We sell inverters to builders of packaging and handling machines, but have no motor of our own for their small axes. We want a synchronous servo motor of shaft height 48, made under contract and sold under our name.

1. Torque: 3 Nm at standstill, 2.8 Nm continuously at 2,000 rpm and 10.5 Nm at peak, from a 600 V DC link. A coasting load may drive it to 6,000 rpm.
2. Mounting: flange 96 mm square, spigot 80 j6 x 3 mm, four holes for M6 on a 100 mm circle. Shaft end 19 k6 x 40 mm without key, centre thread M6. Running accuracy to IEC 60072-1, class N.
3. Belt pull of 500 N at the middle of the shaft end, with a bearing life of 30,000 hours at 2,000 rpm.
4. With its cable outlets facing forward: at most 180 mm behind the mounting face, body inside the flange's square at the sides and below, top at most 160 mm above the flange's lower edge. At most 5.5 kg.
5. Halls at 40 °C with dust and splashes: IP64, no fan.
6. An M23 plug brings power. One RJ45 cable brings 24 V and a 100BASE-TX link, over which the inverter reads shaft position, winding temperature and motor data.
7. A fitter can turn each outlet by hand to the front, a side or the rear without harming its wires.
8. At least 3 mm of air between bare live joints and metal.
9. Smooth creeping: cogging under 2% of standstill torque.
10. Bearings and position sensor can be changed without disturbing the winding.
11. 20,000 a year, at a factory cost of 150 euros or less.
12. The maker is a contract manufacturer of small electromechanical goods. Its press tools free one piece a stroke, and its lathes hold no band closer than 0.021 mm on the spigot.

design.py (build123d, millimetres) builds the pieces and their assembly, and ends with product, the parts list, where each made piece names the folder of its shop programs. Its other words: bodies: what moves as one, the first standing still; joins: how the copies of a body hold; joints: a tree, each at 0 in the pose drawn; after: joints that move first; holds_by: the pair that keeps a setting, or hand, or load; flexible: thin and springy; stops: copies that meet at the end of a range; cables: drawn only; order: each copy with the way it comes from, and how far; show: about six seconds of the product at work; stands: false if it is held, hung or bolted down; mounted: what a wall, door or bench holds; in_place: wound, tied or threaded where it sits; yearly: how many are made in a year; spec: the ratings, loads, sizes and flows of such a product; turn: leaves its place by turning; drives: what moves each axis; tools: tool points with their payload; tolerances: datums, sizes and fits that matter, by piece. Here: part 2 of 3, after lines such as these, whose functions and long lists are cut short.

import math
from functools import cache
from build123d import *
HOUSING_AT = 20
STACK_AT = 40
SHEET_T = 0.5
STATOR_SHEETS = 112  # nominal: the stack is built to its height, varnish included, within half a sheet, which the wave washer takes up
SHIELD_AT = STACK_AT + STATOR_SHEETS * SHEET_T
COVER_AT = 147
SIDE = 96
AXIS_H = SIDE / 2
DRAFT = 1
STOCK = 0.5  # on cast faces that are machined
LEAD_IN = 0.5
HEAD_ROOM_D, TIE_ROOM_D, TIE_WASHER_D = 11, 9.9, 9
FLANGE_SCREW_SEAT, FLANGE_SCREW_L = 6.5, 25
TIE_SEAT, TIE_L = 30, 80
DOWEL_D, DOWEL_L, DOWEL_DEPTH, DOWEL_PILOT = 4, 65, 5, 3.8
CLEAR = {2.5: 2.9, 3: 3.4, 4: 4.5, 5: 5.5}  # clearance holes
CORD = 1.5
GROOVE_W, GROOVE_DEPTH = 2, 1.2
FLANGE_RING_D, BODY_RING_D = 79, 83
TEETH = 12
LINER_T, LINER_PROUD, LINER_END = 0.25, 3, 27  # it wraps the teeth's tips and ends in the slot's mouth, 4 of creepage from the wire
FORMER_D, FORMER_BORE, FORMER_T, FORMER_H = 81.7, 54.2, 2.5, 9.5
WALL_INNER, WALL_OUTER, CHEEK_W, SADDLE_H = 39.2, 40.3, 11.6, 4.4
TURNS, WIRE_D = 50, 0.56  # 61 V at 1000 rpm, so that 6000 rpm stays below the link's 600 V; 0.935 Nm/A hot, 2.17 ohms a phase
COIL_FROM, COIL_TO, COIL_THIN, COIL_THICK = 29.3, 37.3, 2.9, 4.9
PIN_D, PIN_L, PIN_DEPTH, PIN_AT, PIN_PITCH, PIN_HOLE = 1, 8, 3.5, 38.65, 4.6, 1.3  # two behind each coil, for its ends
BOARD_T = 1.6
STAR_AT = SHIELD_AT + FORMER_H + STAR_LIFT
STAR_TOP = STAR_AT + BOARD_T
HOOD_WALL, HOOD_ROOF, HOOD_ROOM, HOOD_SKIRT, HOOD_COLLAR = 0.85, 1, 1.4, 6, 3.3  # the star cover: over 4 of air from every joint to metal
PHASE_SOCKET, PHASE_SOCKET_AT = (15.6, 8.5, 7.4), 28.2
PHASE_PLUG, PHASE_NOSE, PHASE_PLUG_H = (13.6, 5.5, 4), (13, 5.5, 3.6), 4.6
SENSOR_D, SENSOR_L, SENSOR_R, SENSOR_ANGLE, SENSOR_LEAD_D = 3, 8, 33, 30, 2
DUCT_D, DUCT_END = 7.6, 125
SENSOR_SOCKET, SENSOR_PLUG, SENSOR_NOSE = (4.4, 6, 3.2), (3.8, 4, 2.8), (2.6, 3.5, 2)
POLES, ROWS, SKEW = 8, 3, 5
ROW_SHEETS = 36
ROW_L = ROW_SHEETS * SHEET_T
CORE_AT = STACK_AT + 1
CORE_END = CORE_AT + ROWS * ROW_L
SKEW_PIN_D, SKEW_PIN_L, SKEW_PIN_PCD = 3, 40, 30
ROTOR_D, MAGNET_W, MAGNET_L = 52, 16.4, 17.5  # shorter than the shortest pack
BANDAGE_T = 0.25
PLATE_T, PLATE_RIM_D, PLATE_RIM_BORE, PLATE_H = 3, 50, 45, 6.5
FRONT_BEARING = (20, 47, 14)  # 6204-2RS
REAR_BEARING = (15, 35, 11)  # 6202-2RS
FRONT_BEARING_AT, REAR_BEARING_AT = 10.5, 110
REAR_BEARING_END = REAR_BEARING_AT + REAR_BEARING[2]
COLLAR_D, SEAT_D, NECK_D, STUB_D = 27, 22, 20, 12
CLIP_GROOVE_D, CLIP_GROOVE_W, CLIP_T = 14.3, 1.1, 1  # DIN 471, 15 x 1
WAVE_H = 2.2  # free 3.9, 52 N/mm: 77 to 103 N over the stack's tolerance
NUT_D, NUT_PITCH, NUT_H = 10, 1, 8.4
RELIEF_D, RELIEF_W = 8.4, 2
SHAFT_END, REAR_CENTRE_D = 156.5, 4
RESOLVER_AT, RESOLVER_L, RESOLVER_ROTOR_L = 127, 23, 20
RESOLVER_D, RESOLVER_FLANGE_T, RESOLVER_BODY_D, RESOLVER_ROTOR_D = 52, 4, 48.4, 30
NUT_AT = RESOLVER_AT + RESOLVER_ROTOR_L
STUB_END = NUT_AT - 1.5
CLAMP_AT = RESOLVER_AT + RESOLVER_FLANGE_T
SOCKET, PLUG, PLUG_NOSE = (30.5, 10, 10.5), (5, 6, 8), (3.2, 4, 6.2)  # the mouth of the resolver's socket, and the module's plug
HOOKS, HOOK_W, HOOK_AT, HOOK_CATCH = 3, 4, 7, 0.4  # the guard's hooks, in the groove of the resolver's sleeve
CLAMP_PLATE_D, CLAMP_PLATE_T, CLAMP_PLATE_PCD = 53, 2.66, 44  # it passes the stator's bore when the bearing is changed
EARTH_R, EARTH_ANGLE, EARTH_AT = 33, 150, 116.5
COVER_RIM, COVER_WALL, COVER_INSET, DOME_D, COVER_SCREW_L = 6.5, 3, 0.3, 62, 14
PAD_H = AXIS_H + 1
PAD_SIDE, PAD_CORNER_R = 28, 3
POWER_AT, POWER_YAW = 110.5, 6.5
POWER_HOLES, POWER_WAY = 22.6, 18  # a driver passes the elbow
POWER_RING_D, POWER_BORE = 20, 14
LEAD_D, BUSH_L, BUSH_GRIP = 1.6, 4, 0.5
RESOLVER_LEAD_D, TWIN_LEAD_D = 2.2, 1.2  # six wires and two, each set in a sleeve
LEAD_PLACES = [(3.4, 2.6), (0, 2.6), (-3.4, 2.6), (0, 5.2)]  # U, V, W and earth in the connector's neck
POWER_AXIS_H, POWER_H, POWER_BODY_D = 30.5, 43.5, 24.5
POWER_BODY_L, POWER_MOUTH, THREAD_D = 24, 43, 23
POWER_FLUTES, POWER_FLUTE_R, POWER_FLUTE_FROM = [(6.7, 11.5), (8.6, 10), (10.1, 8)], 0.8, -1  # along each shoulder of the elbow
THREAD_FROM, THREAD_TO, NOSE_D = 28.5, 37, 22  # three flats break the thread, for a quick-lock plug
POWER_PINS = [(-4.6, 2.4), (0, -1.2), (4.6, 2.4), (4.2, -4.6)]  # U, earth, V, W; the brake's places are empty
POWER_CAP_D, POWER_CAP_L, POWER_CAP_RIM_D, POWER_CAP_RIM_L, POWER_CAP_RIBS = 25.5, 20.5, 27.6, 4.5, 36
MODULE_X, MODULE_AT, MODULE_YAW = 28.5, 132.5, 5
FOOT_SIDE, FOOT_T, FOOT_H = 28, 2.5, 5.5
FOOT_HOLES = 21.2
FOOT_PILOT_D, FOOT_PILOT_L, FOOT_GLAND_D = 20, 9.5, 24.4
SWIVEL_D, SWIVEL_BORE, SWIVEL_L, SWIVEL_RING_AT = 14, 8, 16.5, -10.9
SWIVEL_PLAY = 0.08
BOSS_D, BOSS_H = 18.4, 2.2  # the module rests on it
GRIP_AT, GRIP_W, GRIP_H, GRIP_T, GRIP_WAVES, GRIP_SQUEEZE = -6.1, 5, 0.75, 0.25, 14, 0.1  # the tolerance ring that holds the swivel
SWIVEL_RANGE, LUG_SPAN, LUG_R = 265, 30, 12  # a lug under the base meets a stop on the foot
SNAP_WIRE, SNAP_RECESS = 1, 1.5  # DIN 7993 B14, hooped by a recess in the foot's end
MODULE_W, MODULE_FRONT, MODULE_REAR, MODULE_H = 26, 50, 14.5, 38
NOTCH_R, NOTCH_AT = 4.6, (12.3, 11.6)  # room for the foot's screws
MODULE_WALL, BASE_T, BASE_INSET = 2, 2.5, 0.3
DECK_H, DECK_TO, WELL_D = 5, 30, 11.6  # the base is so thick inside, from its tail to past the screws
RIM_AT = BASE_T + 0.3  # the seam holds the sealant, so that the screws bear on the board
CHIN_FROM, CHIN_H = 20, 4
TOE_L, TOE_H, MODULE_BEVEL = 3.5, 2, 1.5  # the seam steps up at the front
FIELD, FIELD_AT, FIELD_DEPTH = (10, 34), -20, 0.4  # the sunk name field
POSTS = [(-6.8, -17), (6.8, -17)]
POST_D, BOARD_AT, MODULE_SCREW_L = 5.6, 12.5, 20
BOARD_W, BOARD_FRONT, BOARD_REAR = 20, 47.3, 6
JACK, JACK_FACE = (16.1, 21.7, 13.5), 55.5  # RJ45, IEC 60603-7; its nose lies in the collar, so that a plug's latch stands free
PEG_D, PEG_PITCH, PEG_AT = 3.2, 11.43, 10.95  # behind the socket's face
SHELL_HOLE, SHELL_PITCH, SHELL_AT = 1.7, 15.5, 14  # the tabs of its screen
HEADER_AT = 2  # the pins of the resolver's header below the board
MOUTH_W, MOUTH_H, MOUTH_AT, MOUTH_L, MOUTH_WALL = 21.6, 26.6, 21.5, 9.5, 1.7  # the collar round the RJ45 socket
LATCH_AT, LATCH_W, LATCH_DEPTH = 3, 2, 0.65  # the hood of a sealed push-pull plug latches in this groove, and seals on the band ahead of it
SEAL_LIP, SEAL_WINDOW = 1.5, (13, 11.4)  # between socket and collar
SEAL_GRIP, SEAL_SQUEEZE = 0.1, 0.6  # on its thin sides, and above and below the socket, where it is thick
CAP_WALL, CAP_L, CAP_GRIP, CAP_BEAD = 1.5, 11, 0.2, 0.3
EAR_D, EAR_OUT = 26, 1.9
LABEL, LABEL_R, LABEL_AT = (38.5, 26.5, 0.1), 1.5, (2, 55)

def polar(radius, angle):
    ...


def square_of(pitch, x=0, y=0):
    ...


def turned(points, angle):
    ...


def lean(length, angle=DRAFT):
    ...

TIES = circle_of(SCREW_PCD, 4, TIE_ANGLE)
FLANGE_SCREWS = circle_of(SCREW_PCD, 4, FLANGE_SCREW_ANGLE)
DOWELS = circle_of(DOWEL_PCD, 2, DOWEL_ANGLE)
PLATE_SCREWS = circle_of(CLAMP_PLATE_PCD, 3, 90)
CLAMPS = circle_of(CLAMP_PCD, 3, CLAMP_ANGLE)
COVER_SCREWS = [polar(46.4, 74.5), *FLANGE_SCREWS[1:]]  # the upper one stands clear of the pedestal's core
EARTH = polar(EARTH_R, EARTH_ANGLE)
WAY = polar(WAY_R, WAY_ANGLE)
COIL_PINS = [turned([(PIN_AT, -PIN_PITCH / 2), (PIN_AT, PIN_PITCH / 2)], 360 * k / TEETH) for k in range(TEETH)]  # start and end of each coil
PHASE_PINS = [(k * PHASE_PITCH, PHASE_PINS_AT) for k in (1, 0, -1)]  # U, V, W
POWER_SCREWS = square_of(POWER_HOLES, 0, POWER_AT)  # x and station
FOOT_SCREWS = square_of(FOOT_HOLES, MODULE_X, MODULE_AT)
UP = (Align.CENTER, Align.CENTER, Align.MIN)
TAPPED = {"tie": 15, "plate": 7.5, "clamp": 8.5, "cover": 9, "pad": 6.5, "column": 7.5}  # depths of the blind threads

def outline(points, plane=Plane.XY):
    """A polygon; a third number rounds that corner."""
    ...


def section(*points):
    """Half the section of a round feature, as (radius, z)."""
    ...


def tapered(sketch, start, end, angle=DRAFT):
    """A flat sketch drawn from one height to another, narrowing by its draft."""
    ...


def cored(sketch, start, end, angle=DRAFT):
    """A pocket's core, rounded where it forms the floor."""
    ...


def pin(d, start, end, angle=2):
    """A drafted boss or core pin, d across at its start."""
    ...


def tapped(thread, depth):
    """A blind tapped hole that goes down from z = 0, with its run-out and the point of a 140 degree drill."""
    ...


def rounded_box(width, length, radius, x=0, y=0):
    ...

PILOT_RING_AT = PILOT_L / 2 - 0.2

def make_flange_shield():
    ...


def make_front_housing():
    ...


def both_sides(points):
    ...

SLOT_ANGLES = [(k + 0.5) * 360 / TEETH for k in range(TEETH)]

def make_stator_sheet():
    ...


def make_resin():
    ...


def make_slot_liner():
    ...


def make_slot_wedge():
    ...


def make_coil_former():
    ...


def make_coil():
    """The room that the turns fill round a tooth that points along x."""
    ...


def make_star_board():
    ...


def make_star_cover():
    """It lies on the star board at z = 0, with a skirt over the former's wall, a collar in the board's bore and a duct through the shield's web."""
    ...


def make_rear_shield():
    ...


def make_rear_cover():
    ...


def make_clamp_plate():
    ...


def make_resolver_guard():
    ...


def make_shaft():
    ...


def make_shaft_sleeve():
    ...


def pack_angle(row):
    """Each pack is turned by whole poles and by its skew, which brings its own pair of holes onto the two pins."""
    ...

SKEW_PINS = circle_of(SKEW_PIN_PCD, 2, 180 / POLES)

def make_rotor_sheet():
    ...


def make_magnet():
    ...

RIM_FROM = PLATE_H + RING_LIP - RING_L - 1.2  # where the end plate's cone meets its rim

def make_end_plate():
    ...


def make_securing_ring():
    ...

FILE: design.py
def make_bandage():
    half = ROWS * ROW_L / 2
    inside = [(PLATE_RIM_D / 2, half + PLATE_H - 0.6), (PLATE_RIM_D / 2, half + RIM_FROM), (ROTOR_D / 2, half + RIM_FROM - 1)]
    outside = [(r + BANDAGE_T, z + 0.1) for r, z in inside]
    with BuildPart() as part:
        revolve(section(*both_sides(inside), *both_sides(outside)[::-1]), Axis.Z)
    return part.part


# ---- Interface module: built upright about its swivel, pointing to -y
SEAT_AT = FOOT_H - BOSS_H
LUG_FROM = -90 - LUG_SPAN / 2


def sector(inner, start, span):
    """Of the ring in which the swivel's lug runs."""
    with BuildSketch() as sketch:
        Circle(LUG_R)
        Circle(inner, mode=Mode.SUBTRACT)
        Polygon((0, 0), polar(2 * LUG_R, start), polar(2 * LUG_R, start + span), align=None, mode=Mode.INTERSECT)
    return sketch.sketch


@cache
def cast_module_foot():
    bore = SWIVEL_D / 2 - 0.2
    with BuildPart() as part:
        add(tapered(rounded_box(FOOT_SIDE, FOOT_SIDE, PAD_CORNER_R), 0, FOOT_T, 2))
        add(pin(FOOT_PILOT_D, FOOT_T, SEAT_AT))
        add(tapered(sector(BOSS_D / 2 + 0.3, LUG_FROM + LUG_SPAN + MODULE_YAW, 360 - SWIVEL_RANGE - LUG_SPAN), FOOT_T, FOOT_H - 0.2))
        add(pin(FOOT_PILOT_D - 0.1, 0, -FOOT_PILOT_L, DRAFT))
        # the bore's core, with the lead-in that closes the rings
        revolve(section((0, SEAT_AT), (bore + 0.9, SEAT_AT), (bore, SEAT_AT - lean(0.9, 60)), (bore - 0.35, -FOOT_PILOT_L), (0, -FOOT_PILOT_L)), Axis.Z, mode=Mode.SUBTRACT)
        with Locations(*square_of(FOOT_HOLES)):
            add(pin(CLEAR[3] + 0.1, FOOT_T, 0), mode=Mode.SUBTRACT)
    return part.part


def make_module_foot():
    with BuildPart() as part:
        add(cast_module_foot())
        with Locations((0, 0, -FOOT_PILOT_L)):
            Cylinder(SWIVEL_D / 2, FOOT_PILOT_L + SEAT_AT, align=UP, mode=Mode.SUBTRACT)
            Cylinder((SWIVEL_D + SNAP_WIRE) / 2, SNAP_RECESS, align=UP, mode=Mode.SUBTRACT)
    return part.part


def module_plan(inset=0):
    """The module from above: a round tail, with a notch over each rear screw of the foot."""
    half = MODULE_W / 2 - inset
    with BuildSketch() as sketch:
        with Locations((0, inset - MODULE_FRONT)):
            Rectangle(2 * half, MODULE_FRONT - inset + NOTCH_AT[1] - 2, align=(Align.CENTER, Align.MIN))
        with BuildSketch(mode=Mode.ADD):
            Circle(MODULE_REAR - inset)
            Rectangle(2 * half - 3, 40, mode=Mode.INTERSECT)
        with Locations(NOTCH_AT, (-NOTCH_AT[0], NOTCH_AT[1])):
            Circle(NOTCH_R + inset, mode=Mode.SUBTRACT)
        fillet(sketch.vertices(), 1.6 if not inset else 1)
    return sketch.sketch


def module_room(inset=0):
    half, front = MODULE_W / 2 - MODULE_WALL - inset, MODULE_WALL + inset - MODULE_FRONT
    shoulder, tail = NOTCH_AT[1] - NOTCH_R - MODULE_WALL - inset, MODULE_REAR - MODULE_WALL - 0.8 - inset
    return outline([(half, front, 1.2), (half, shoulder - 0.6, 1.2), (5.6 - inset, shoulder + 2.2, 3), (4.4 - inset, tail, 1.5),
                    (inset - 4.4, tail, 1.5), (inset - 5.6, shoulder + 2.2, 3), (-half, shoulder - 0.6, 1.2), (-half, front, 1.2)])


def mouth_corners(grow):
    w, h = MOUTH_W / 2 + grow, MOUTH_H / 2 + grow
    return [(w, h, 2.6 + grow), (-w, h, 2.6 + grow), (-w, -h, 7 + grow), (w, -h, 7 + grow)]


def mouth_shape(grow=0):
    return outline(mouth_corners(grow))


MOUTH = Plane((0, -MODULE_FRONT, MOUTH_AT), x_dir=(1, 0, 0), z_dir=(0, -1, 0)).location
BOARD_TOP = BOARD_AT + BOARD_T


def mouth_core():
    return MOUTH * tapered(mouth_shape(-MOUTH_WALL), MOUTH_L, -MODULE_WALL - 1.5)


def toe_room():
    """The step in the rim, for the base's toe."""
    return tapered(rounded_box(2 * MODULE_W, 2 * TOE_L, 0.5, 0, -MODULE_FRONT), RIM_AT, RIM_AT + TOE_H, 3)


@cache
def cast_module_housing():
    x, y = POSTS[1]
    half, wall = POST_D / 2 + 0.55, MODULE_W / 2 - MODULE_WALL + 0.6
    with BuildPart() as part:
        add(tapered(module_plan(), RIM_AT, MODULE_H, 0.75))
        chamfer(part.edges().group_by(Axis.Z)[-1], MODULE_BEVEL, MODULE_BEVEL * 0.6)
        add(MOUTH * tapered(mouth_shape(lean(1.5)), -1.5, MOUTH_L))
        chamfer(part.edges().group_by(Axis.Y)[0], LEAD_IN)
        add(cored(module_room(), RIM_AT, MODULE_H - MODULE_WALL - 0.3), mode=Mode.SUBTRACT)
        add([mouth_core(), toe_room()], mode=Mode.SUBTRACT)
        for side in (-1, 1):  # the columns stay bare where they press on the board's screen pads
            column = [(side * wall, y - half), (side * wall, y + half), (side * (x - half), y + half, half - 0.2), (side * (x - half), y - half, half - 0.2)]
            add(tapered(outline(column[::side]), MODULE_H - MODULE_WALL, BOARD_TOP, 1.4))
        add(tapered(rounded_box(*FIELD, 1, 0, FIELD_AT), MODULE_H, MODULE_H - FIELD_DEPTH, 20), mode=Mode.SUBTRACT)
    return part.part


def make_module_housing():
    with BuildPart() as part:
        add(cast_module_housing())
        with BuildSketch(Plane(MOUTH).offset(LATCH_AT)):
            add(mouth_shape(1))
            add(mouth_shape(-LATCH_DEPTH), mode=Mode.SUBTRACT)
        extrude(amount=LATCH_W / 2, both=True, mode=Mode.SUBTRACT)
        with Locations(*[Location((x, y, BOARD_TOP), (180, 0, 0)) for x, y in POSTS]):
            add(tapped(2.5, TAPPED["column"]), mode=Mode.SUBTRACT)
    return part.part


@cache
def cast_module_base():
    chin, front, boss = MODULE_W / 2 - 1.9, MODULE_FRONT - MODULE_WALL - 1.9, -BOSS_H - STOCK
    toe = MODULE_W / 2 - BASE_INSET
    with BuildPart() as part:
        add(tapered(module_plan(BASE_INSET), BASE_T, 0, 3))
        extrude(outline([(-CHIN_FROM, 0), (0.6 - MODULE_FRONT, 0), (0.8 - MODULE_FRONT, -CHIN_H, 1)], Plane.YZ), chin, both=True)
        add(tapered(module_room(0.1), BASE_T, DECK_H, 3))
        add(tapered(rounded_box(MODULE_W - 2 * MODULE_WALL - 3.4, front - DECK_TO, 2, 0, -(front + DECK_TO) / 2), DECK_H, BASE_T, 5), mode=Mode.SUBTRACT)
        add(tapered(rounded_box(2 * toe, TOE_L - 2 * BASE_INSET, 1, 0, TOE_L / 2 - MODULE_FRONT), BASE_T, BASE_T + TOE_H, 3))
        add(pin(WELL_D, DECK_H, BASE_T, 3), mode=Mode.SUBTRACT)
        with Locations(*POSTS):
            add(pin(POST_D + 0.5, DECK_H - 0.5, BOARD_AT))
        add(pin(BOSS_D, 0, boss))
        add(tapered(sector(BOSS_D / 2 - 1, LUG_FROM, LUG_SPAN), 0, boss))
        add(pin(SWIVEL_D + 2 * STOCK + 0.2, boss, -SWIVEL_L, DRAFT))
        add(pin(SWIVEL_BORE + 2 * lean(BASE_T + SWIVEL_L, 1.5), BASE_T, -SWIVEL_L, 1.5), mode=Mode.SUBTRACT)
    return part.part


SNAP_AT = SNAP_RECESS - FOOT_H - FOOT_PILOT_L - SNAP_WIRE / 2
SWIVEL_GROOVES = {"tolerance ring": (SWIVEL_D - 2 * GRIP_H, GRIP_AT, GRIP_W + 0.2),  # diameter, middle, width
                  "O-ring": (SWIVEL_D - 2 * GROOVE_DEPTH, SWIVEL_RING_AT, GROOVE_W),
                  "snap ring": (SWIVEL_D - 2 * SNAP_WIRE - 0.2, SNAP_AT, SNAP_WIRE + 0.3)}
SINK_D = 5.6  # ISO 10642 M2.5


def make_module_base():
    r = (SWIVEL_D - SWIVEL_PLAY) / 2
    with BuildPart() as part:
        add(cast_module_base())
        revolve(section((0, -SWIVEL_L), (r - lean(1, 30), -SWIVEL_L), (r, 1 - SWIVEL_L), (r, -BOSS_H), (LUG_R + 1, -BOSS_H), (LUG_R + 1, -20), (0, -20)), Axis.Z, mode=Mode.SUBTRACT)
        for d, middle, width in SWIVEL_GROOVES.values():
            revolve(section((d / 2, middle - width / 2), (8, middle - width / 2), (8, middle + width / 2), (d / 2, middle + width / 2)), Axis.Z, mode=Mode.SUBTRACT)
        with Locations(*POSTS):
            add(Solid.revolve(section((0, 0), (SINK_D / 2, 0), (CLEAR[2.5] / 2, (SINK_D - CLEAR[2.5]) / 2), (CLEAR[2.5] / 2, BOARD_AT), (0, BOARD_AT)).face(), 360, Axis.Z), mode=Mode.SUBTRACT)
    return part.part


BOARD_HOLE = 2.7
PEGS = [(side * PEG_PITCH / 2, PEG_AT - JACK_FACE) for side in (-1, 1)]
SHELL_TABS = [(side * SHELL_PITCH / 2, SHELL_AT - JACK_FACE) for side in (-1, 1)]


def board_corners():
    half = BOARD_W / 2
    return [(half, -BOARD_FRONT), (half, BOARD_REAR - 3), (half - 5, BOARD_REAR), (5 - half, BOARD_REAR), (-half, BOARD_REAR - 3), (-half, -BOARD_FRONT)]


def make_interface_board():
    with BuildPart() as part:
        with BuildSketch():
            add(outline(board_corners()))
            with Locations(*POSTS):
                Circle(BOARD_HOLE / 2, mode=Mode.SUBTRACT)
            with Locations(*PEGS):
                Circle(PEG_D / 2, mode=Mode.SUBTRACT)
            with Locations(*SHELL_TABS):
                Circle(SHELL_HOLE / 2, mode=Mode.SUBTRACT)
        extrude(amount=BOARD_T)
    return part.part


SEAL_L = JACK_FACE - MODULE_FRONT
JACK_MIDDLE = BOARD_TOP + JACK[2] / 2 - MOUTH_AT


def make_socket_seal():
    """It fills the collar round the socket's nose, and its lip lies on the socket's face."""
    bore = [Pos(0, JACK_MIDDLE, z) * rounded_box(JACK[0] - 2 * x, JACK[2] - 2 * y, 0.5) for z, x, y in ((0, -0.1, -0.1), (1.5, SEAL_GRIP, SEAL_SQUEEZE), (SEAL_L, SEAL_GRIP, SEAL_SQUEEZE))]
    with BuildPart() as part:
        add(tapered(mouth_shape(SEAL_GRIP - MOUTH_WALL), SEAL_L + SEAL_LIP, 0))
        chamfer(part.edges().group_by(Axis.Z)[0], 0.3)
        loft(bore, ruled=True, mode=Mode.SUBTRACT)
        extrude(rounded_box(*SEAL_WINDOW, 0.5, 0, JACK_MIDDLE), SEAL_L + SEAL_LIP, dir=(0, 0, 1), mode=Mode.SUBTRACT)
    return part.part


def make_module_cap():
    """Open toward -z, with a bead inside; the ears are for the fingers."""
    bead = [Pos(0, 0, z) * mouth_shape(-CAP_GRIP - lean(z) - proud) for z, proud in ((0, 0), (2, 0), (3, CAP_BEAD), (4, 0), (CAP_L - CAP_WALL, 0))]
    with BuildPart() as part:
        add(tapered(mouth_shape(CAP_WALL), 0, CAP_L))
        fillet(part.edges().group_by(Axis.Z)[-1], 1)
        with Locations(*[(side * (MOUTH_W / 2 + CAP_WALL + EAR_OUT - EAR_D / 2), -1) for side in (-1, 1)]):
            add(pin(EAR_D, 0, CAP_L - 0.5))
        loft(bead, ruled=True, mode=Mode.SUBTRACT)
        add(tapered(rounded_box(4, 7, 0.8, 0, -2), CAP_L, CAP_L - 0.3, 20), mode=Mode.SUBTRACT)
    return part.part


def make_connector_cap():
    """Open toward -z, with a ribbed rim and a pull tab; the connector's thread bites into its bore."""
    inner, rim = THREAD_D / 2 - CAP_GRIP, POWER_CAP_L - POWER_CAP_RIM_L
    with BuildPart() as part:
        revolve(section((0, 0), (POWER_CAP_D / 2 - 0.2, 0), (POWER_CAP_D / 2, rim), (POWER_CAP_RIM_D / 2 - 0.6, rim), (POWER_CAP_RIM_D / 2 - 0.7, POWER_CAP_L, 0.6), (0, POWER_CAP_L)), Axis.Z)
        with PolarLocations(POWER_CAP_RIM_D / 2 - 0.8, POWER_CAP_RIBS):
            add(pin(1.6, rim, POWER_CAP_L - 0.7, DRAFT))
        add(tapered(outline(turned([(10, -7), (15.2, -3.5, 2), (15.2, 3.5, 2), (10, 7)], 20)), rim, POWER_CAP_L - 0.3))
        revolve(section((0, 0), (inner + 0.4, 0), (inner, 0.8), (inner - 0.18, POWER_MOUTH - POWER_CAP_AT), (inner - 1.5, POWER_CAP_L - CAP_WALL), (0, POWER_CAP_L - CAP_WALL)), Axis.Z, mode=Mode.SUBTRACT)
        for r in (5, 9.5):
            revolve(section((r - 0.4, POWER_CAP_L), (r - 0.2, POWER_CAP_L - 0.25), (r + 0.2, POWER_CAP_L - 0.25), (r + 0.4, POWER_CAP_L)), Axis.Z, mode=Mode.SUBTRACT)
    return part.part


POWER_CAP_AT = POWER_BODY_L + 0.6


def make_label():
    with BuildPart() as part:
        with BuildSketch():
            RectangleRounded(*LABEL[:2], LABEL_R)
        extrude(amount=LABEL[2])
    return part.part


# ---- Bought units
BARREL = Plane((0, 0, POWER_AXIS_H), x_dir=(1, 0, 0), z_dir=(0, -1, 0))
POWER_NECK_D, POWER_NECK_H = 18, 14
INSERT_FROM, INSERT_FACE = 16, 31


def make_connector_flange():
    with BuildPart() as part:
        extrude(rounded_box(PAD_SIDE, PAD_SIDE, PAD_CORNER_R), FOOT_T, dir=(0, 0, 1))
        revolve(section((0, -2), (POWER_WAY / 2 - 0.05, -2), (POWER_WAY / 2 - 0.05, 1), (10.5, 1), (10.5, FOOT_H), (POWER_NECK_D / 2, FOOT_H), (POWER_NECK_D / 2, POWER_NECK_H), (0, POWER_NECK_H)), Axis.Z)
        revolve(section((POWER_RING_D / 2 - 0.25, 0), (POWER_RING_D / 2 + CORD + 0.25, 0), (POWER_RING_D / 2 + CORD + 0.25, GROOVE_DEPTH), (POWER_RING_D / 2 - 0.25, GROOVE_DEPTH)), Axis.Z, mode=Mode.SUBTRACT)
        Hole(POWER_BORE / 2)
        with Locations(*square_of(POWER_HOLES)):
            Hole(CLEAR[3] / 2)
    return part.part


def make_connector_body():
    r, top = POWER_BODY_D / 2, POWER_H - POWER_AXIS_H
    ridge = [(4.8, top, 2), (8.8, top - 3.5, 5), (r, 3.5, 6), (r, -4, 8), (5, -r, 8)]
    with BuildPart() as part:
        extrude(outline(ridge + [(-x, y, *rest) for x, y, *rest in ridge[::-1]], BARREL.offset(-r - 1)), POWER_BODY_L + r + 1, dir=(0, -1, 0))
        with BuildSketch():
            Circle(r + 0.5)
            Rectangle(2 * r + 1, 40, align=(Align.CENTER, Align.MAX))
        extrude(amount=POWER_H, mode=Mode.INTERSECT)
        revolve(section((0, FOOT_H), (10.8, FOOT_H), (10.8, POWER_NECK_H + 2), (r - 0.2, POWER_NECK_H + 6), (r - 0.2, POWER_AXIS_H), (0, POWER_AXIS_H)), Axis.Z)
        with BuildSketch(BARREL.offset(POWER_FLUTE_FROM)):
            with Locations(*[(side * x, y) for x, y in POWER_FLUTES for side in (-1, 1)]):
                Circle(POWER_FLUTE_R)
        extrude(amount=POWER_BODY_L - POWER_FLUTE_FROM, mode=Mode.SUBTRACT)
        with Locations(BARREL.offset(-7)):
            Cylinder(9, 60, align=UP, mode=Mode.SUBTRACT)
        with Locations(BARREL.offset(INSERT_FROM)):
            Cylinder(10.6, 40, align=UP, mode=Mode.SUBTRACT)
        Cylinder(POWER_NECK_D / 2 + 0.03, POWER_NECK_H, align=UP, mode=Mode.SUBTRACT)
        Cylinder(8, POWER_AXIS_H, align=UP, mode=Mode.SUBTRACT)
        with Locations((0, 9, POWER_H)):  # the lid's screw
            Hole(2.7, 0.6)
            Cylinder(2.3, 0.6, align=(Align.CENTER, Align.CENTER, Align.MAX))
            Box(2.6, 0.7, 1.6, mode=Mode.SUBTRACT)
            Box(0.7, 2.6, 1.6, mode=Mode.SUBTRACT)
    return part.part


def make_connector_barrel():
    """M23 x 1, between a groove at its root and a plain nose."""
    thread, nose, root = THREAD_D / 2, NOSE_D / 2, POWER_BODY_D / 2 - 0.3
    with BuildPart() as part:
        revolve(section((10.6, POWER_BODY_L), (root, POWER_BODY_L), (root, POWER_CAP_AT), (thread, POWER_CAP_AT), (thread, THREAD_FROM - 1.5), (nose, THREAD_FROM - 1.5), (nose, THREAD_FROM),
                        (thread, THREAD_FROM), (thread, THREAD_TO), (nose, THREAD_TO + 0.5), (nose, POWER_MOUTH), (10.6, POWER_MOUTH)), Axis.Z)
        with BuildSketch(Plane.XY.offset(THREAD_FROM)):
            with PolarLocations(nose, 3, 30):
                Rectangle(2, 8, align=(Align.MIN, Align.CENTER))
        extrude(amount=THREAD_TO + 0.5 - THREAD_FROM, mode=Mode.SUBTRACT)
    return part.part


def make_connector_insert():
    with BuildPart() as part:
        revolve(section((0, INSERT_FROM), (10.6, INSERT_FROM), (10.6, POWER_MOUTH - 0.3), (9.7, POWER_MOUTH - 0.3), (9.7, INSERT_FACE), (0, INSERT_FACE)), Axis.Z)
        with Locations(*POWER_PINS):
            Hole(1)
    return part.part


def make_connector_pin():
    with BuildPart() as part:
        revolve(section((0, INSERT_FROM), (1, INSERT_FROM), (1, POWER_MOUTH - 3, 0.9), (0, POWER_MOUTH - 3)), Axis.Z)
    return part.part


def plug_nose(width, length, height):
    """It points to -y, with the bump of its latch, which is its key too."""
    x = width / 2
    return Solid.extrude(Pos(0, 0, -height / 2) * outline([(-x, 0), (-x, -length), (x, -length), (x + 0.3, 1 - length), (x, 1.4 - length), (x, 0)]).face(), (0, 0, height))


def make_resolver_stator():
    """Its sleeve holds the rotary transformer and, behind it, the sine and cosine windings."""
    outer, body, bore = RESOLVER_D / 2 - 0.01, RESOLVER_BODY_D / 2, RESOLVER_ROTOR_D / 2 + 0.4
    groove = [(body - depth, RESOLVER_L - HOOK_AT + z) for depth, z in ((0, -1.3), (0.6, -1.3), (0.6, 0.7), (0, 0.7))]
    with BuildPart() as part:
        revolve(section((bore, 0), (outer - 0.4, 0), (outer, 0.4), (outer, RESOLVER_FLANGE_T), (body, RESOLVER_FLANGE_T), *groove, (body, RESOLVER_L), (bore + 2, RESOLVER_L), (bore + 2, 18), (bore, 18),
                        (bore, 11), (bore + 2, 11), (bore + 2, 7), (bore, 7)), Axis.Z)
        with Locations(SOCKET):  # six poles
            with Locations((-3, 0, 0)):
                Box(PLUG[0] + 6, PLUG[1] + 1, PLUG[2], align=(Align.CENTER, Align.MAX, Align.CENTER))
            add(plug_nose(*PLUG_NOSE), mode=Mode.SUBTRACT)
    return part.part


def make_resolver_rotor():
    outer, bore = RESOLVER_ROTOR_D / 2, STUB_D / 2 + 0.01
    with BuildPart() as part:
        revolve(section((bore, 0.5), (bore + 0.5, 0), (outer, 0), (outer, 7), (outer - 2, 7), (outer - 2, 11), (outer, 11), (outer, 18), (outer - 2, 18), (outer - 2, RESOLVER_ROTOR_L), (bore, RESOLVER_ROTOR_L)), Axis.Z)
    return part.part


def make_sensor():
    """The element and its joints lie in two shrunk sleeves, which run on over the leads."""
    with BuildPart() as part:
        Cylinder(SENSOR_D / 2, SENSOR_L, rotation=(90, 0, 0))
        fillet(part.edges().filter_by(GeomType.CIRCLE), 0.5)
    return part.part


def make_plug(body, nose):
    with BuildPart() as part:
        Box(*body, align=(Align.CENTER, Align.MIN, Align.CENTER))
        add(plug_nose(*nose))
    return part.part


def make_sensor_socket():
    with BuildPart() as part:
        Box(*SENSOR_SOCKET, align=(Align.CENTER, Align.MAX, Align.CENTER))
        fillet(part.edges().filter_by(Axis.Y), 0.6)
        add(plug_nose(*SENSOR_NOSE), mode=Mode.SUBTRACT)
    return part.part


PHASE_MOUTH = (0, PHASE_SOCKET_AT + PHASE_SOCKET[1], PHASE_PLUG_H)


def make_phase_socket():
    """It stands on the star board and opens toward the connector; its pins are left out"""
    with BuildPart() as part:
        with Locations((0, PHASE_SOCKET_AT)):
            Box(*PHASE_SOCKET, align=(Align.CENTER, Align.MIN, Align.MIN))
        with Locations(PHASE_MOUTH):
            add(plug_nose(*PHASE_NOSE), mode=Mode.SUBTRACT)
    return part.part


def make_signal_socket():
    """A screened RJ45 with its latch upward; it stands on the board at z = 0, and its pins are left out"""
    with BuildPart() as part:
        with Locations((0, -JACK_FACE)):
            Box(*JACK, align=(Align.CENTER, Align.MIN, Align.MIN))
            for width, low, high in ((11.9, 1.6, 8.5), (6.2, 8.5, 10.3), (4, 10.3, 12)):
                with Locations((0, 0, low)):
                    Box(width, 14, high - low, align=(Align.CENTER, Align.MIN, Align.MIN), mode=Mode.SUBTRACT)
        with Locations(*[(x, y, -3) for x, y in PEGS]):
            Cylinder(PEG_D / 2 - 0.05, 3, align=UP)
    return part.part


def make_wire_seal():
    with BuildPart() as part:
        Cylinder(POWER_BORE / 2 + BUSH_GRIP, BUSH_L, align=UP)
        with Locations(*[(-x, back) for x, back in LEAD_PLACES]):
            Hole(LEAD_D / 2)
    return part.part


def make_grommet():
    """It lines the swivel from end to end, between a head and a lip."""
    bore, outer, length = (RESOLVER_LEAD_D + TWIN_LEAD_D) / 2, SWIVEL_BORE / 2 + BUSH_GRIP + 0.1, BASE_T + SWIVEL_L
    with BuildPart() as part:
        revolve(section((bore, 1, 0.5), (outer + 0.8, 1, 0.4), (outer + 0.8, 0), (outer, 0), (outer - 0.5, -length), (outer, -length), (outer - 1, -length - 1.5), (bore, -length - 1.5, 0.5)), Axis.Z)
    return part.part


def make_ring(bore, outside, height):
    with BuildPart() as part:
        Cylinder(outside / 2, height, align=UP)
        Hole(bore / 2)
    return part.part


def make_bearing_inner(bore, outside, width):
    inner, outer = bore / 2, (bore + 0.32 * (outside - bore)) / 2
    with BuildPart() as part:
        revolve(section((inner, 0, 0.6), (outer, 0), (outer, width), (inner, width, 0.6)), Axis.Z)
    return part.part

def make_bearing_outer(bore, outside, width):
    """With its balls and the two seals, which lie a little below the faces."""
    inner, ring = (bore + 0.32 * (outside - bore)) / 2 + 0.05, (outside - 0.25 * (outside - bore)) / 2
    with BuildPart() as part:
        revolve(section((inner, 0.3), (ring, 0.3), (ring, 0), (outside / 2, 0, 0.6), (outside / 2, width, 0.6), (ring, width), (ring, width - 0.3), (inner, width - 0.3)), Axis.Z)
    return part.part


def make_o_ring(bore):
    with BuildPart() as part:
        Torus((bore + CORD) / 2, CORD / 2)
    return part.part


def make_snap_ring():
    with BuildPart() as part:
        with BuildSketch(Plane.XZ):
            with Locations((SWIVEL_D / 2, 0)):
                Circle(SNAP_WIRE / 2)
        revolve(axis=Axis.Z, revolution_arc=320)
    return part.part


def make_tolerance_ring():
    """A slit band with a row of waves, drawn as sold: the bore presses them down."""
    floor, crest = SWIVEL_D / 2 - GRIP_H, SWIVEL_D / 2 + GRIP_SQUEEZE
    pitch = 360 / (GRIP_WAVES + 1)
    steps = [(floor, 0), (floor, 0.15), (crest - GRIP_T, 0.42), (crest - GRIP_T, 0.58), (floor, 0.85)]
    wave = [(r, pitch * (k + part)) for k in range(GRIP_WAVES) for r, part in steps] + [(floor, pitch * GRIP_WAVES)]
    with BuildPart() as part:
        extrude(outline([polar(r + GRIP_T, a) for r, a in wave] + [polar(r, a) for r, a in wave[::-1]]), GRIP_W / 2, both=True)
    return part.part


def make_wave_washer():
    def wave(radius):
        rise = (WAVE_H - 0.6) / 2
        return Edge.make_spline([(*polar(radius, a), rise + rise * math.cos(math.radians(3 * a))) for a in range(0, 360, 10)], periodic=True)

    with BuildPart() as part:
        extrude(Face.make_surface_from_curves(wave(39.2 / 2), wave(46.6 / 2)), amount=0.6, dir=(0, 0, 1))
    return part.part


def make_circlip():
    inner, lug, gap, wide = CLIP_GROOVE_D / 2, 3.6, 3.3, 3.4
    with BuildPart() as part:
        with BuildSketch():
            with Locations((0, 0.44)):
                Circle(inner + 1.76)
            with Locations((0, -0.6 * inner)):
                Rectangle(gap + 2 * wide, inner + lug, align=(Align.CENTER, Align.MAX))
            Circle(inner + lug, mode=Mode.INTERSECT)
            Circle(inner, mode=Mode.SUBTRACT)
            Rectangle(gap, 20, align=(Align.CENTER, Align.MAX), mode=Mode.SUBTRACT)
            with Locations((-3.35, -8.4), (3.35, -8.4)):
                Circle(0.85, mode=Mode.SUBTRACT)
        extrude(amount=CLIP_T)
    return part.part


TERMINAL_T, TERMINAL_L, LOCK_WASHER_T = 0.75, 11, 0.6


def make_ring_terminal():
    with BuildPart() as part:
        with BuildSketch():
            Circle(4)
            Rectangle(6.8, 2.8, align=(Align.MIN, Align.CENTER))
            Circle(2.15, mode=Mode.SUBTRACT)
        extrude(amount=TERMINAL_T)
        with BuildSketch(Plane.YZ.offset(6.2)):
            with Locations((0, 1.65)):
                Circle(1.65)
                Circle(0.9, mode=Mode.SUBTRACT)
        extrude(amount=TERMINAL_L - 6.2)
    return part.part


def shank(d, length, start=0):
    return [(d / 2, start), (d / 2, 0.12 * d - length), (0.38 * d, -length), (0, -length)]


def make_cap_screw(d, length):
    head, key = {3: (5.5, 2.5), 4: (7, 3), 5: (8.5, 4)}[d]
    with BuildPart() as part:
        revolve(section((0, d), (head / 2 - 0.08 * d, d), (head / 2, 0.9 * d), (head / 2, 0), *shank(d, length)), Axis.Z)
        with BuildSketch(Plane.XY.offset(d)):
            RegularPolygon(key / 2, 6, major_radius=False)
        extrude(amount=-0.55 * d, mode=Mode.SUBTRACT)
    return part.part


def make_pan_screw(d, length):
    head, high = {3: (5.6, 2.4), 4: (8, 3.1)}[d]
    with BuildPart() as part:
        revolve(section((0, high), (head / 2, high, 0.55 * high), (head / 2, 0), *shank(d, length)), Axis.Z)
        with BuildSketch(Plane.XY.offset(high)):
            Rectangle(d, 0.25 * d)
            Rectangle(0.25 * d, d)
        extrude(amount=-0.55 * high, mode=Mode.SUBTRACT)
    return part.part


def make_sunk_screw(d, length):
    with BuildPart() as part:
        revolve(section((0, 0), (SINK_D / 2, 0), *shank(d, length, (d - SINK_D) / 2)), Axis.Z)
        with BuildSketch():
            RegularPolygon(0.75, 6, major_radius=False)
        extrude(amount=-1.1, mode=Mode.SUBTRACT)
    return part.part


def make_nut():
    with BuildPart() as part:
        with BuildSketch():
            RegularPolygon(8, 6, major_radius=False)
        extrude(amount=NUT_H)
        revolve(section((NUT_D / 2, 0), (8, 0), (9.3, 1), (9.3, NUT_H - 1), (8, NUT_H), (NUT_D / 2, NUT_H)), Axis.Z, mode=Mode.INTERSECT)
    return part.part


def make_spring_pin(d, length):
    """ISO 8752, as it sits in its hole."""
    with BuildPart() as part:
        Cylinder(d / 2, length)
        chamfer(part.edges().filter_by(GeomType.CIRCLE), 0.1 * d)
        Hole(0.3 * d)
        Box(0.12 * d, d, length, align=(Align.CENTER, Align.MAX, Align.CENTER), mode=Mode.SUBTRACT)
    return part.part


def make_terminal_pin():
    with BuildPart() as part:
        Cylinder(PIN_D / 2, PIN_L, align=UP)
        chamfer(part.edges().filter_by(GeomType.CIRCLE), 0.2)
    return part.part


# ---- Places
MOTOR = Plane((0, 0, AXIS_H), x_dir=(-1, 0, 0), z_dir=(0, 1, 0)).location
PAD_Z = AXIS_H + PAD_H
FOOT = Pos(-MODULE_X, MODULE_AT, PAD_Z)
MODULE = FOOT * Pos(0, 0, FOOT_H) * Rot(0, 0, MODULE_YAW)
POWER_FOOT = Pos(0, POWER_AT, PAD_Z)
POWER = POWER_FOOT * Rot(0, 0, POWER_YAW)
FORWARD = Rot(0, 180, 0)  # turns a piece to face the output end
STACK_MIDDLE = (STACK_AT + SHIELD_AT) / 2
COIL_SLOPE = (COIL_THICK - COIL_THIN) / (COIL_TO - COIL_FROM)
SENSOR_AT = SHIELD_AT + SADDLE_H + COIL_THIN + COIL_SLOPE * (SENSOR_R - COIL_FROM) + SENSOR_D / 2 * math.hypot(1, COIL_SLOPE)
SENSOR_BACK = 1.5  # off the coil's middle, for the bend of its lead
TO_DUCT = Rot(90, 0, 0)  # turns the sensor's socket and plug to open toward the rear
SOCKET_AT = RESOLVER_AT + SOCKET[2]
TERMINAL_TURN = EARTH_ANGLE - 105


def magnet_angle(k):
    return SKEW * (k // POLES - 1) + 360 / POLES * k


def station(z, place=(0, 0), angle=0):
    return MOTOR * Pos(*place, z) * Rot(0, 0, angle)


if __name__ == "__main__":
    stator_sheet, rotor_sheet, liner, former, coil, magnet = make_stator_sheet(), make_rotor_sheet(), make_slot_liner(), make_coil_former(), make_coil(), make_magnet()
    end_plate, securing_ring, dowel, contact = make_end_plate(), make_securing_ring(), make_spring_pin(DOWEL_D, DOWEL_L), make_connector_pin()
    wedge, terminal_pin, skew_pin = make_slot_wedge(), make_terminal_pin(), make_spring_pin(SKEW_PIN_D, SKEW_PIN_L)
    tie_screw, flange_screw, cover_screw = make_cap_screw(5, TIE_L), make_cap_screw(5, FLANGE_SCREW_L), make_cap_screw(4, COVER_SCREW_L)
    inner_screw, pad_screw, module_screw = make_cap_screw(3, 8), make_pan_screw(3, 8), make_sunk_screw(2.5, MODULE_SCREW_L)
    tie_washer, clamp_washer = make_ring(5.3, TIE_WASHER_D, 1), make_ring(3.2, 9, 0.8)
    body_ring = make_o_ring(BODY_RING_D)
    assembly = Compound(children=[
        station(0) * make_rear_shield(),  # Rear shield-1
        station(0) * make_front_housing(),  # Front housing-1
        station(0) * make_flange_shield(),  # Flange shield-1
        station(0) * make_rear_cover(),  # Rear cover-1
        *[station(STACK_AT + k * SHEET_T) * stator_sheet for k in range(STATOR_SHEETS)],  # Stator sheet
        station(STACK_AT) * make_resin(),  # Impregnating resin-1
        *[station(STACK_MIDDLE, p) * dowel for p in DOWELS],  # Dowel
        *[station(STACK_AT - LINER_PROUD, angle=a) * liner for a in SLOT_ANGLES],  # Slot liner
        station(STACK_AT) * FORWARD * former,  # Coil former-1
        station(SHIELD_AT) * former,  # Coil former-2
        *[station(STACK_MIDDLE, angle=360 / TEETH * k) * coil for k in range(TEETH)],  # Coil
        *[station(STACK_AT - LINER_PROUD, angle=a) * wedge for a in SLOT_ANGLES],  # Slot wedge
        *[station(SHIELD_AT + FORMER_H - PIN_DEPTH, p) * terminal_pin for pins in COIL_PINS for p in pins],  # Terminal pin
        station(STAR_AT) * make_star_board(),  # Star board-1
        station(STAR_TOP) * make_phase_socket(),  # Phase socket-1
        station(STAR_TOP) * Pos(PHASE_MOUTH) * make_plug(PHASE_PLUG, PHASE_NOSE),  # Phase plug-1
        station(STAR_TOP) * make_star_cover(),  # Star cover-1
        station(SENSOR_AT, angle=SENSOR_ANGLE) * Pos(SENSOR_R, -SENSOR_BACK) * make_sensor(),  # Temperature sensor-1
        station(DUCT_END, WAY) * TO_DUCT * make_sensor_socket(),  # Sensor socket-1
        station(DUCT_END, WAY) * TO_DUCT * make_plug(SENSOR_PLUG, SENSOR_NOSE),  # Sensor plug-1
        station(STACK_AT - GROOVE_DEPTH / 2) * body_ring,  # Body O-ring-1
        station(SHIELD_AT + GROOVE_DEPTH / 2) * body_ring,  # Body O-ring-2
        station(COVER_AT - PILOT_RING_AT) * body_ring,  # Body O-ring-3
        station(HOUSING_AT + PILOT_RING_AT) * make_o_ring(FLANGE_RING_D),  # Flange O-ring-1
        *[station(TIE_SEAT - 1, p) * tie_washer for p in TIES],  # Tie washer
        *[station(TIE_SEAT - 1, p) * FORWARD * tie_screw for p in TIES],  # Tie screw
        *[station(FLANGE_SCREW_SEAT, p) * FORWARD * flange_screw for p in FLANGE_SCREWS],  # Flange screw
        *[station(COVER_AT + COVER_RIM, p) * cover_screw for p in COVER_SCREWS],  # Cover screw
        station(FRONT_BEARING_AT - WAVE_H) * make_wave_washer(),  # Wave washer-1
        station(FRONT_BEARING_AT) * make_bearing_outer(*FRONT_BEARING),  # Front bearing outer-1
        station(FRONT_BEARING_AT) * make_bearing_inner(*FRONT_BEARING),  # Front bearing inner-1
        station(REAR_BEARING_AT) * make_bearing_outer(*REAR_BEARING),  # Rear bearing outer-1
        station(REAR_BEARING_AT) * make_bearing_inner(*REAR_BEARING),  # Rear bearing inner-1
        station(REAR_BEARING_AT - CLAMP_PLATE_T) * make_clamp_plate(),  # Clamp plate-1
        *[station(REAR_BEARING_AT - CLAMP_PLATE_T, p) * FORWARD * inner_screw for p in PLATE_SCREWS],  # Plate screw
        station(EARTH_AT, EARTH, TERMINAL_TURN + 180) * FORWARD * make_ring_terminal(),  # Earth terminal-1
        station(EARTH_AT - TERMINAL_T, EARTH) * FORWARD * make_ring(4.3, 8, LOCK_WASHER_T),  # Earth washer-1
        station(EARTH_AT - TERMINAL_T - LOCK_WASHER_T, EARTH) * FORWARD * make_pan_screw(4, 6),  # Earth screw-1
        station(0) * make_shaft(),  # Shaft-1
        station(0) * make_shaft_sleeve(),  # Shaft sleeve-1
        *[station(CORE_AT + k * SHEET_T, angle=pack_angle(k // ROW_SHEETS)) * rotor_sheet for k in range(ROWS * ROW_SHEETS)],  # Rotor sheet
        *[station((CORE_AT + CORE_END) / 2, p) * skew_pin for p in SKEW_PINS],  # Skew pin
        *[station(CORE_AT + (k // POLES + 0.5) * ROW_L, angle=magnet_angle(k)) * magnet for k in range(ROWS * POLES)],  # Magnet
        station(CORE_AT) * FORWARD * end_plate,  # End plate-1
        station(CORE_END) * end_plate,  # End plate-2
        station((CORE_AT + CORE_END) / 2) * make_bandage(),  # Bandage-1
        station(CORE_AT - PLATE_H) * FORWARD * securing_ring,  # Securing ring-1
        station(CORE_END + PLATE_H) * securing_ring,  # Securing ring-2
        station(REAR_BEARING_END) * make_circlip(),  # Circlip-1
        station(RESOLVER_AT) * make_resolver_rotor(),  # Resolver rotor-1
        station(NUT_AT) * make_nut(),  # Shaft nut-1
        station(RESOLVER_AT) * make_resolver_stator(),  # Resolver stator-1
        *[station(CLAMP_AT, p) * clamp_washer for p in CLAMPS],  # Clamp washer
        *[station(CLAMP_AT + 0.8, p) * inner_screw for p in CLAMPS],  # Clamp screw
        station(RESOLVER_AT + RESOLVER_L) * make_resolver_guard(),  # Resolver guard-1
        station(SOCKET_AT, SOCKET[:2]) * make_plug(PLUG, PLUG_NOSE),  # Signal plug-1
        POWER_FOOT * Pos(0, 0, GROOVE_DEPTH / 2) * make_o_ring(POWER_RING_D),  # Connector O-ring-1
        POWER_FOOT * make_connector_flange(),  # Connector flange-1
        POWER_FOOT * make_wire_seal(),  # Wire seal-1
        POWER * make_connector_body(),  # Connector body-1
        POWER * BARREL.location * make_connector_barrel(),  # Connector barrel-1
        POWER * BARREL.location * make_connector_insert(),  # Connector insert-1
        *[POWER * BARREL.location * Pos(*p) * contact for p in POWER_PINS],  # Connector pin
        POWER * BARREL.location * Pos(0, 0, POWER_CAP_AT) * make_connector_cap(),  # Connector cap-1
        *[Pos(-x, y, PAD_Z + FOOT_T) * pad_screw for x, y in POWER_SCREWS + FOOT_SCREWS],  # Pad screw
        FOOT * Pos(0, 0, -GROOVE_DEPTH / 2) * make_o_ring(FOOT_PILOT_D + 0.5),  # Foot O-ring-1
        FOOT * make_module_foot(),  # Module foot-1
        MODULE * make_module_base(),  # Module base-1
        MODULE * Pos(0, 0, GRIP_AT) * make_tolerance_ring(),  # Tolerance ring-1
        MODULE * Pos(0, 0, SWIVEL_RING_AT) * make_o_ring(11.5),  # Swivel O-ring-1
        MODULE * Pos(0, 0, SNAP_AT) * make_snap_ring(),  # Snap ring-1
        MODULE * Pos(0, 0, BASE_T) * make_grommet(),  # Grommet-1
        MODULE * Pos(0, 0, BOARD_AT) * make_interface_board(),  # Interface board-1
        MODULE * Pos(0, 0, BOARD_TOP) * make_signal_socket(),  # Signal socket-1
        MODULE * make_module_housing(),  # Module housing-1
        MODULE * MOUTH * make_socket_seal(),  # Socket seal-1
        *[MODULE * Pos(*p) * FORWARD * module_screw for p in POSTS],  # Module screw
        MODULE * MOUTH * make_module_cap(),  # Module cap-1
        Pos(*LABEL_AT, SIDE) * make_label(),  # Label-1
    ])


def copies(name, count, first=1):
    return [f"{name}-{k}" for k in range(first, first + count)]


def spot(place, x, y, z):
    return [round(v, 2) for v in (place * Pos(x, y, z)).position]


def heading(place, x, y, z):
    return [round(v, 3) for v in (place * Pos(x, y, z)).position - place.position]


ANTHRACITE = "#3a4045 paint"  # RAL 7016
TO_REAR, TO_FRONT, UPWARD, DOWNWARD = [0, 1, 0], [0, -1, 0], [0, 0, 1], [0, 0, -1]
STATOR_STACK, ROTOR_STACK, MAGNETS, COILS = copies("Stator sheet", STATOR_SHEETS), copies("Rotor sheet", ROWS * ROW_SHEETS), copies("Magnet", ROWS * POLES), copies("Coil", TEETH)
PACKS = [ROTOR_STACK[row * ROW_SHEETS:(row + 1) * ROW_SHEETS] for row in range(ROWS)]
TERMINAL_PINS, WEDGES = copies("Terminal pin", 2 * TEETH), copies("Slot wedge", TEETH)
CONNECTOR = "angled swivel power receptacle M23 size 1, flange 28, 6 places, 630 V 30 A, IP67"
RESOLVER = "frameless resolver size 21, 8 poles, up to 7 V at 10 kHz, ratio 0.5, bore 12"


def put(names, way, travel):
    return {"put": [names] if isinstance(names, str) else names, "from": way, "travel": travel}


def stacked(sheets):
    """Bonded in a jig, which closes to the stack's height."""
    return [{"put": sheets[:1]}, *[put(sheet, TO_REAR, 2) for sheet in sheets[1:]]]


def made(folder, material, finish, **more):
    return {"folder": folder, "material": material, "finish": finish, **more}


def o_ring(bore):
    return {"bought": f"ORING {bore}x{CORD}", "material": "rubber FKM", "finish": "black rubber"}


def round_face(d, z, place=(0, 0), **limits):
    """A diameter that is inspected, at a station."""
    return {"at": [*place, z], "d": d, **limits}


def dowel_holes(z):
    """They centre the stator, and bring both bearings in line."""
    return [round_face(DOWEL_D, z, place, size="H7", position=0.04) for place in DOWELS]


def on_axis(x, y, z, *way):
    """A cable's point in the frame, given as seen from the rear, at a station."""
    return ["frame", spot(MOTOR, x, y, z), heading(MOTOR, *way)]


def phase_lead(finish, pin_at, place, *start):
    """0.75 mm2 in FEP, from inside the motor up the connector's neck to a pin."""
    x, back = place
    way = [on_axis(x, PAD_H, POWER_AT + back, 0, 1, 0), on_axis(x, PAD_H + 6, POWER_AT + back, 0, 1, 0),
           ["connector", spot(POWER, -x, back, 19), UPWARD], ["connector", spot(POWER * BARREL.location, *pin_at, INSERT_FROM), heading(POWER, 0, -1, 0)]]
    return {"d": LEAD_D, "finish": finish, "through": [*start, *way]}


def phase_start(k):
    return on_axis(0.9 * PHASE_PINS[k][0], PHASE_MOUTH[1] + PHASE_PLUG[1], STAR_TOP + PHASE_PLUG_H, 0, 1, 0)


def coil_end(k, side):
    """From the coil's head to its pin, round which the winder wraps it."""
    head, = turned([(COIL_TO - 1.5, side * PIN_PITCH / 2)], 360 / TEETH * k)
    outward, top = polar(1, 360 / TEETH * k), SHIELD_AT + FORMER_H
    return {"d": WIRE_D, "finish": "copper", "through": [on_axis(*head, top - 0.5, *outward, 1), on_axis(*COIL_PINS[k][side > 0], top + 0.6, *outward, 0)]}


def sensor_lead():
    """Two wires in the sensor's double sleeve, through the star board and up the duct to their socket."""
    tail, = turned([(SENSOR_R, SENSOR_L / 2 - SENSOR_BACK)], SENSOR_ANGLE)
    return {"d": SENSOR_LEAD_D, "finish": "white plastic", "through": [
        on_axis(*tail, SENSOR_AT, *polar(1, SENSOR_ANGLE + 90), 0), on_axis(*WAY, STAR_TOP + HOOD_ROOM, 0, 0, 1), on_axis(*WAY, DUCT_END - SENSOR_SOCKET[1], 0, 0, 1)]}


def module_lead(d, beside, *start):
    """Up the hollow swivel to the header under the interface board; the contacts go into its plug once they have passed the grommet"""
    way = [["module", spot(MODULE, beside, y, z), UPWARD] for y, z in ((0, -SWIVEL_L - 1.5), (0, BASE_T + 1), (HEADER_AT / 2, BOARD_AT - 3.6))]
    return {"d": d, "finish": "grey plastic", "through": [*start, *way]}


def spring_pin(d, length, grams):
    return {"bought": f"slotted spring pin ISO 8752 {d} x {length}, heavy duty", "material": "spring steel", "finish": "oiled spring steel", "grams": grams, "flexible": True}


def plug(name, grams, material="PBT-GF30 V0"):
    return {"bought": name, "material": material, "finish": "white plastic", "grams": grams}


product = {
    "name": "Synchronous servo motor, shaft height 48, 3 Nm, with resolver and interface module",
    "yearly": 20000,
    "pieces": {
        # The motor is sprayed as a whole, screw heads and connector too; here each casting lists the coat for itself
        "Flange shield": made("flange_shield", "aluminium A380", "aluminium"),  # its face, spigot and recess stay bright; its sides are painted like the body
        "Front housing": made("front_housing", "aluminium A380", ANTHRACITE),
        "Rear shield": made("rear_shield", "aluminium A380", ANTHRACITE),
        "Rear cover": made("rear_cover", "aluminium A380", ANTHRACITE),
        "Stator sheet": made("stator_sheet", "electrical steel M400-50A", "grey steel"),
        "Slot liner": made("slot_liner", "PET", "#e8e2cf plastic"),  # a class F laminate of polyester film and fleece
        "Slot wedge": made("slot_wedge", "PPS-GF40", "#c9b98a plastic"),
        "Star cover": made("star_cover", "PBT-GF30 V0", "black plastic"),
        "Coil former": made("coil_former", "PPS-GF40", "black plastic"),  # formers and wedges lie on a class F winding
        "Star board": made("star_board", "FR4", "green plastic"),
        "Clamp plate": made("clamp_plate", "steel DC01", "zinc steel"),
        "Shaft": made("shaft", "steel C45", "steel", threads=[{"male": True, "d": NUT_D, "pitch": NUT_PITCH, "from": [0, 0, STUB_END + RELIEF_W], "to": [0, 0, SHAFT_END]}]),
        "Shaft sleeve": made("shaft_sleeve", "steel C45", "steel"),
        "Rotor sheet": made("rotor_sheet", "electrical steel M400-50A", "steel"),
        "End plate": made("end_plate", "aluminium 6061-T6", "aluminium"),
        "Securing ring": made("securing_ring", "aluminium 6061-T6", "aluminium"),
        "Resolver guard": made("resolver_guard", "PBT-GF30 V0", "black plastic"),
        "Module foot": made("module_foot", "aluminium A380", ANTHRACITE),  # zinc would creep under the tolerance ring
        "Module base": made("module_base", "aluminium A380", ANTHRACITE),
        "Module housing": made("module_housing", "aluminium A380", ANTHRACITE),
        "Interface board": made("interface_board", "FR4", "green plastic"),
        "Socket seal": made("socket_seal", "silicone", "black rubber"),
        "Module cap": made("module_cap", "TPE", "#2e3233 plastic"),
        "Connector cap": made("connector_cap", "TPE", "#363b3f plastic"),
        "Label": made("label", "PET", "#d3d6dc plastic"),
        "Coil": {"bought": f"enamelled copper winding wire {WIRE_D}, grade 2, class 200, {TURNS} turns", "material": "copper", "finish": "copper", "grams": 18},
        "Magnet": {"bought": f"magnet NdFeB N35UH, crowned block {MAGNET_W} x 3 x {MAGNET_L}", "material": "NdFeB", "finish": "nickel", "grams": 5.5},
        "Bandage": {"bought": "glass fibre banding tape with epoxy, 0.25 thick", "material": "glass fibre tape", "finish": "#b7a55f plastic", "grams": 5},
        "Impregnating resin": {"bought": "epoxy impregnating resin, class H", "material": "epoxy resin", "finish": ANTHRACITE, "grams": 30},  # it fills the slots too; only its painted film is drawn
        "Temperature sensor": {"bought": "winding temperature sensor Pt1000, element and leads in a double sleeve of polyester and aramid, reinforced insulation to EN 61800-5-1, tested at 4 kV rms",
                               "material": "polyester", "finish": "white plastic", "grams": 0.3},
        "Resolver stator": {"bought": RESOLVER, "material": "steel", "finish": "steel", "grams": 135},
        "Resolver rotor": {"bought": RESOLVER, "material": "steel", "finish": "steel", "grams": 63},
        "Connector flange": {"bought": CONNECTOR, "material": "zinc", "finish": ANTHRACITE, "grams": 20},
        "Connector body": {"bought": CONNECTOR, "material": "zinc", "finish": ANTHRACITE, "grams": 61},
        "Connector barrel": {"bought": CONNECTOR, "material": "zinc", "finish": "nickel", "grams": 9},
        "Connector insert": {"bought": CONNECTOR, "material": "PA6-GF30 V0", "finish": "#b8482a plastic", "grams": 7},
        "Connector pin": {"bought": CONNECTOR, "material": "brass", "finish": "gold", "grams": 0.6},
        "Front bearing outer": {"bought": "BEARING 6204", "finish": "blackened steel", "grams": 72},  # both bearings are 2RS with C3 play and a grease for 150 C
        "Front bearing inner": {"bought": "BEARING 6204", "grams": 34},
        "Rear bearing outer": {"bought": "BEARING 6202", "grams": 31},
        "Rear bearing inner": {"bought": "BEARING 6202", "grams": 14},
        "Wave washer": {"bought": "wave spring washer for bearing 6204, 46.6 x 39.2 x 0.6, 90 N", "material": "spring steel", "finish": "bright steel", "grams": 2.3, "flexible": True},
        "Circlip": {"bought": "shaft circlip DIN 471 15 x 1, groove 14.3 x 1.1", "material": "spring steel", "finish": "blackened spring steel", "grams": 0.7, "flexible": True},
        "Snap ring": {"bought": "round wire snap ring DIN 7993 B14, in a bore 14, wire 1", "material": "spring steel", "finish": "bright steel", "grams": 0.25, "flexible": True},
        "Earth terminal": {"bought": "crimp ring terminal M4, bare, 0.5-1.5 mm2", "material": "copper, tinned", "finish": "tin", "grams": 0.6},
        "Earth washer": {"bought": "serrated lock washer DIN 6798 A M4, 4.3 x 8", "material": "spring steel", "finish": "zinc steel", "grams": 0.15},  # drawn flat, without its teeth
        "Tolerance ring": {"bought": "tolerance ring, waves outward, for a bore of 14, 5 wide, slips at 4 Nm", "material": "stainless spring steel 301", "finish": "bright steel", "grams": 0.45, "flexible": True},
        "Terminal pin": {"bought": f"wrap and solder pin {PIN_D} x {PIN_L}, barbed, tinned", "material": "phosphor bronze", "finish": "tin", "grams": 0.05},
        "Signal socket": {"bought": "screened RJ45 board socket with 100BASE-TX transformers and two supply contacts, 24 V 0.5 A, 125 C", "material": "PBT-GF30 V0", "finish": "nickel", "grams": 5},
        "Signal plug": plug("keyed crimp plug with latch, 6 poles, 1.25 pitch, 50 V 1 A, 125 C", 0.4),
        "Sensor socket": plug("keyed in-line crimp socket, 2 poles, 1.25 pitch, 50 V 1 A, 125 C", 0.1),
        "Sensor plug": plug("keyed crimp plug with latch, 2 poles, 1.25 pitch, 50 V 1 A, 125 C", 0.1),
        "Phase socket": plug("keyed angled board socket, 3 poles, 5 pitch, 630 V 10 A, 155 C", 1.2, "PPS-GF40"),
        "Phase plug": plug("keyed crimp plug with latch, 3 poles, 5 pitch, 630 V 10 A, 155 C", 1, "PPS-GF40"),
        "Wire seal": {"bought": "wire seal and strain relief clamp for connector size 1, four leads of 1.6", "material": "silicone", "finish": "red rubber", "grams": 0.7},
        "Grommet": {"bought": "push-in sleeve grommet for a bore of 8, inside 3.4", "material": "rubber EPDM", "finish": "black rubber", "grams": 1.3},
        "Dowel": spring_pin(DOWEL_D, DOWEL_L, 3.9),
        "Skew pin": spring_pin(SKEW_PIN_D, SKEW_PIN_L, 1.3),
        # The screws of the body, the cover and the pads come with a locking patch
        "Tie screw": {"bought": f"ISO4762 M5x{TIE_L}", "finish": ANTHRACITE},
        "Tie washer": {"bought": "small washer ISO7092 M5, 9 x 1", "material": "steel", "finish": ANTHRACITE, "grams": 0.33},
        "Flange screw": {"bought": f"ISO4762 M5x{FLANGE_SCREW_L}", "finish": "zinc steel"},
        "Cover screw": {"bought": f"ISO4762 M4x{COVER_SCREW_L}", "finish": ANTHRACITE},
        "Plate screw": {"bought": "ISO4762 M3x8"},
        "Clamp screw": {"bought": "ISO4762 M3x8"},
        "Clamp washer": {"bought": "large or penny washer ISO7093 M3, 9 x 0.8, zinc steel", "material": "steel", "finish": "zinc steel", "grams": 0.35},
        "Earth screw": {"bought": "ISO7045 M4x6"},
        "Pad screw": {"bought": "ISO7045 M3x8", "finish": ANTHRACITE},
        "Module screw": {"bought": f"ISO10642 M2.5x{MODULE_SCREW_L}"},
        "Shaft nut": {"bought": f"ISO4032 M{NUT_D}x{NUT_PITCH}"},
        "Body O-ring": o_ring(BODY_RING_D),
        "Flange O-ring": o_ring(FLANGE_RING_D),
        "Connector O-ring": o_ring(POWER_RING_D),
        "Foot O-ring": o_ring(FOOT_PILOT_D + 0.5),
        "Swivel O-ring": o_ring(11.5),
    },
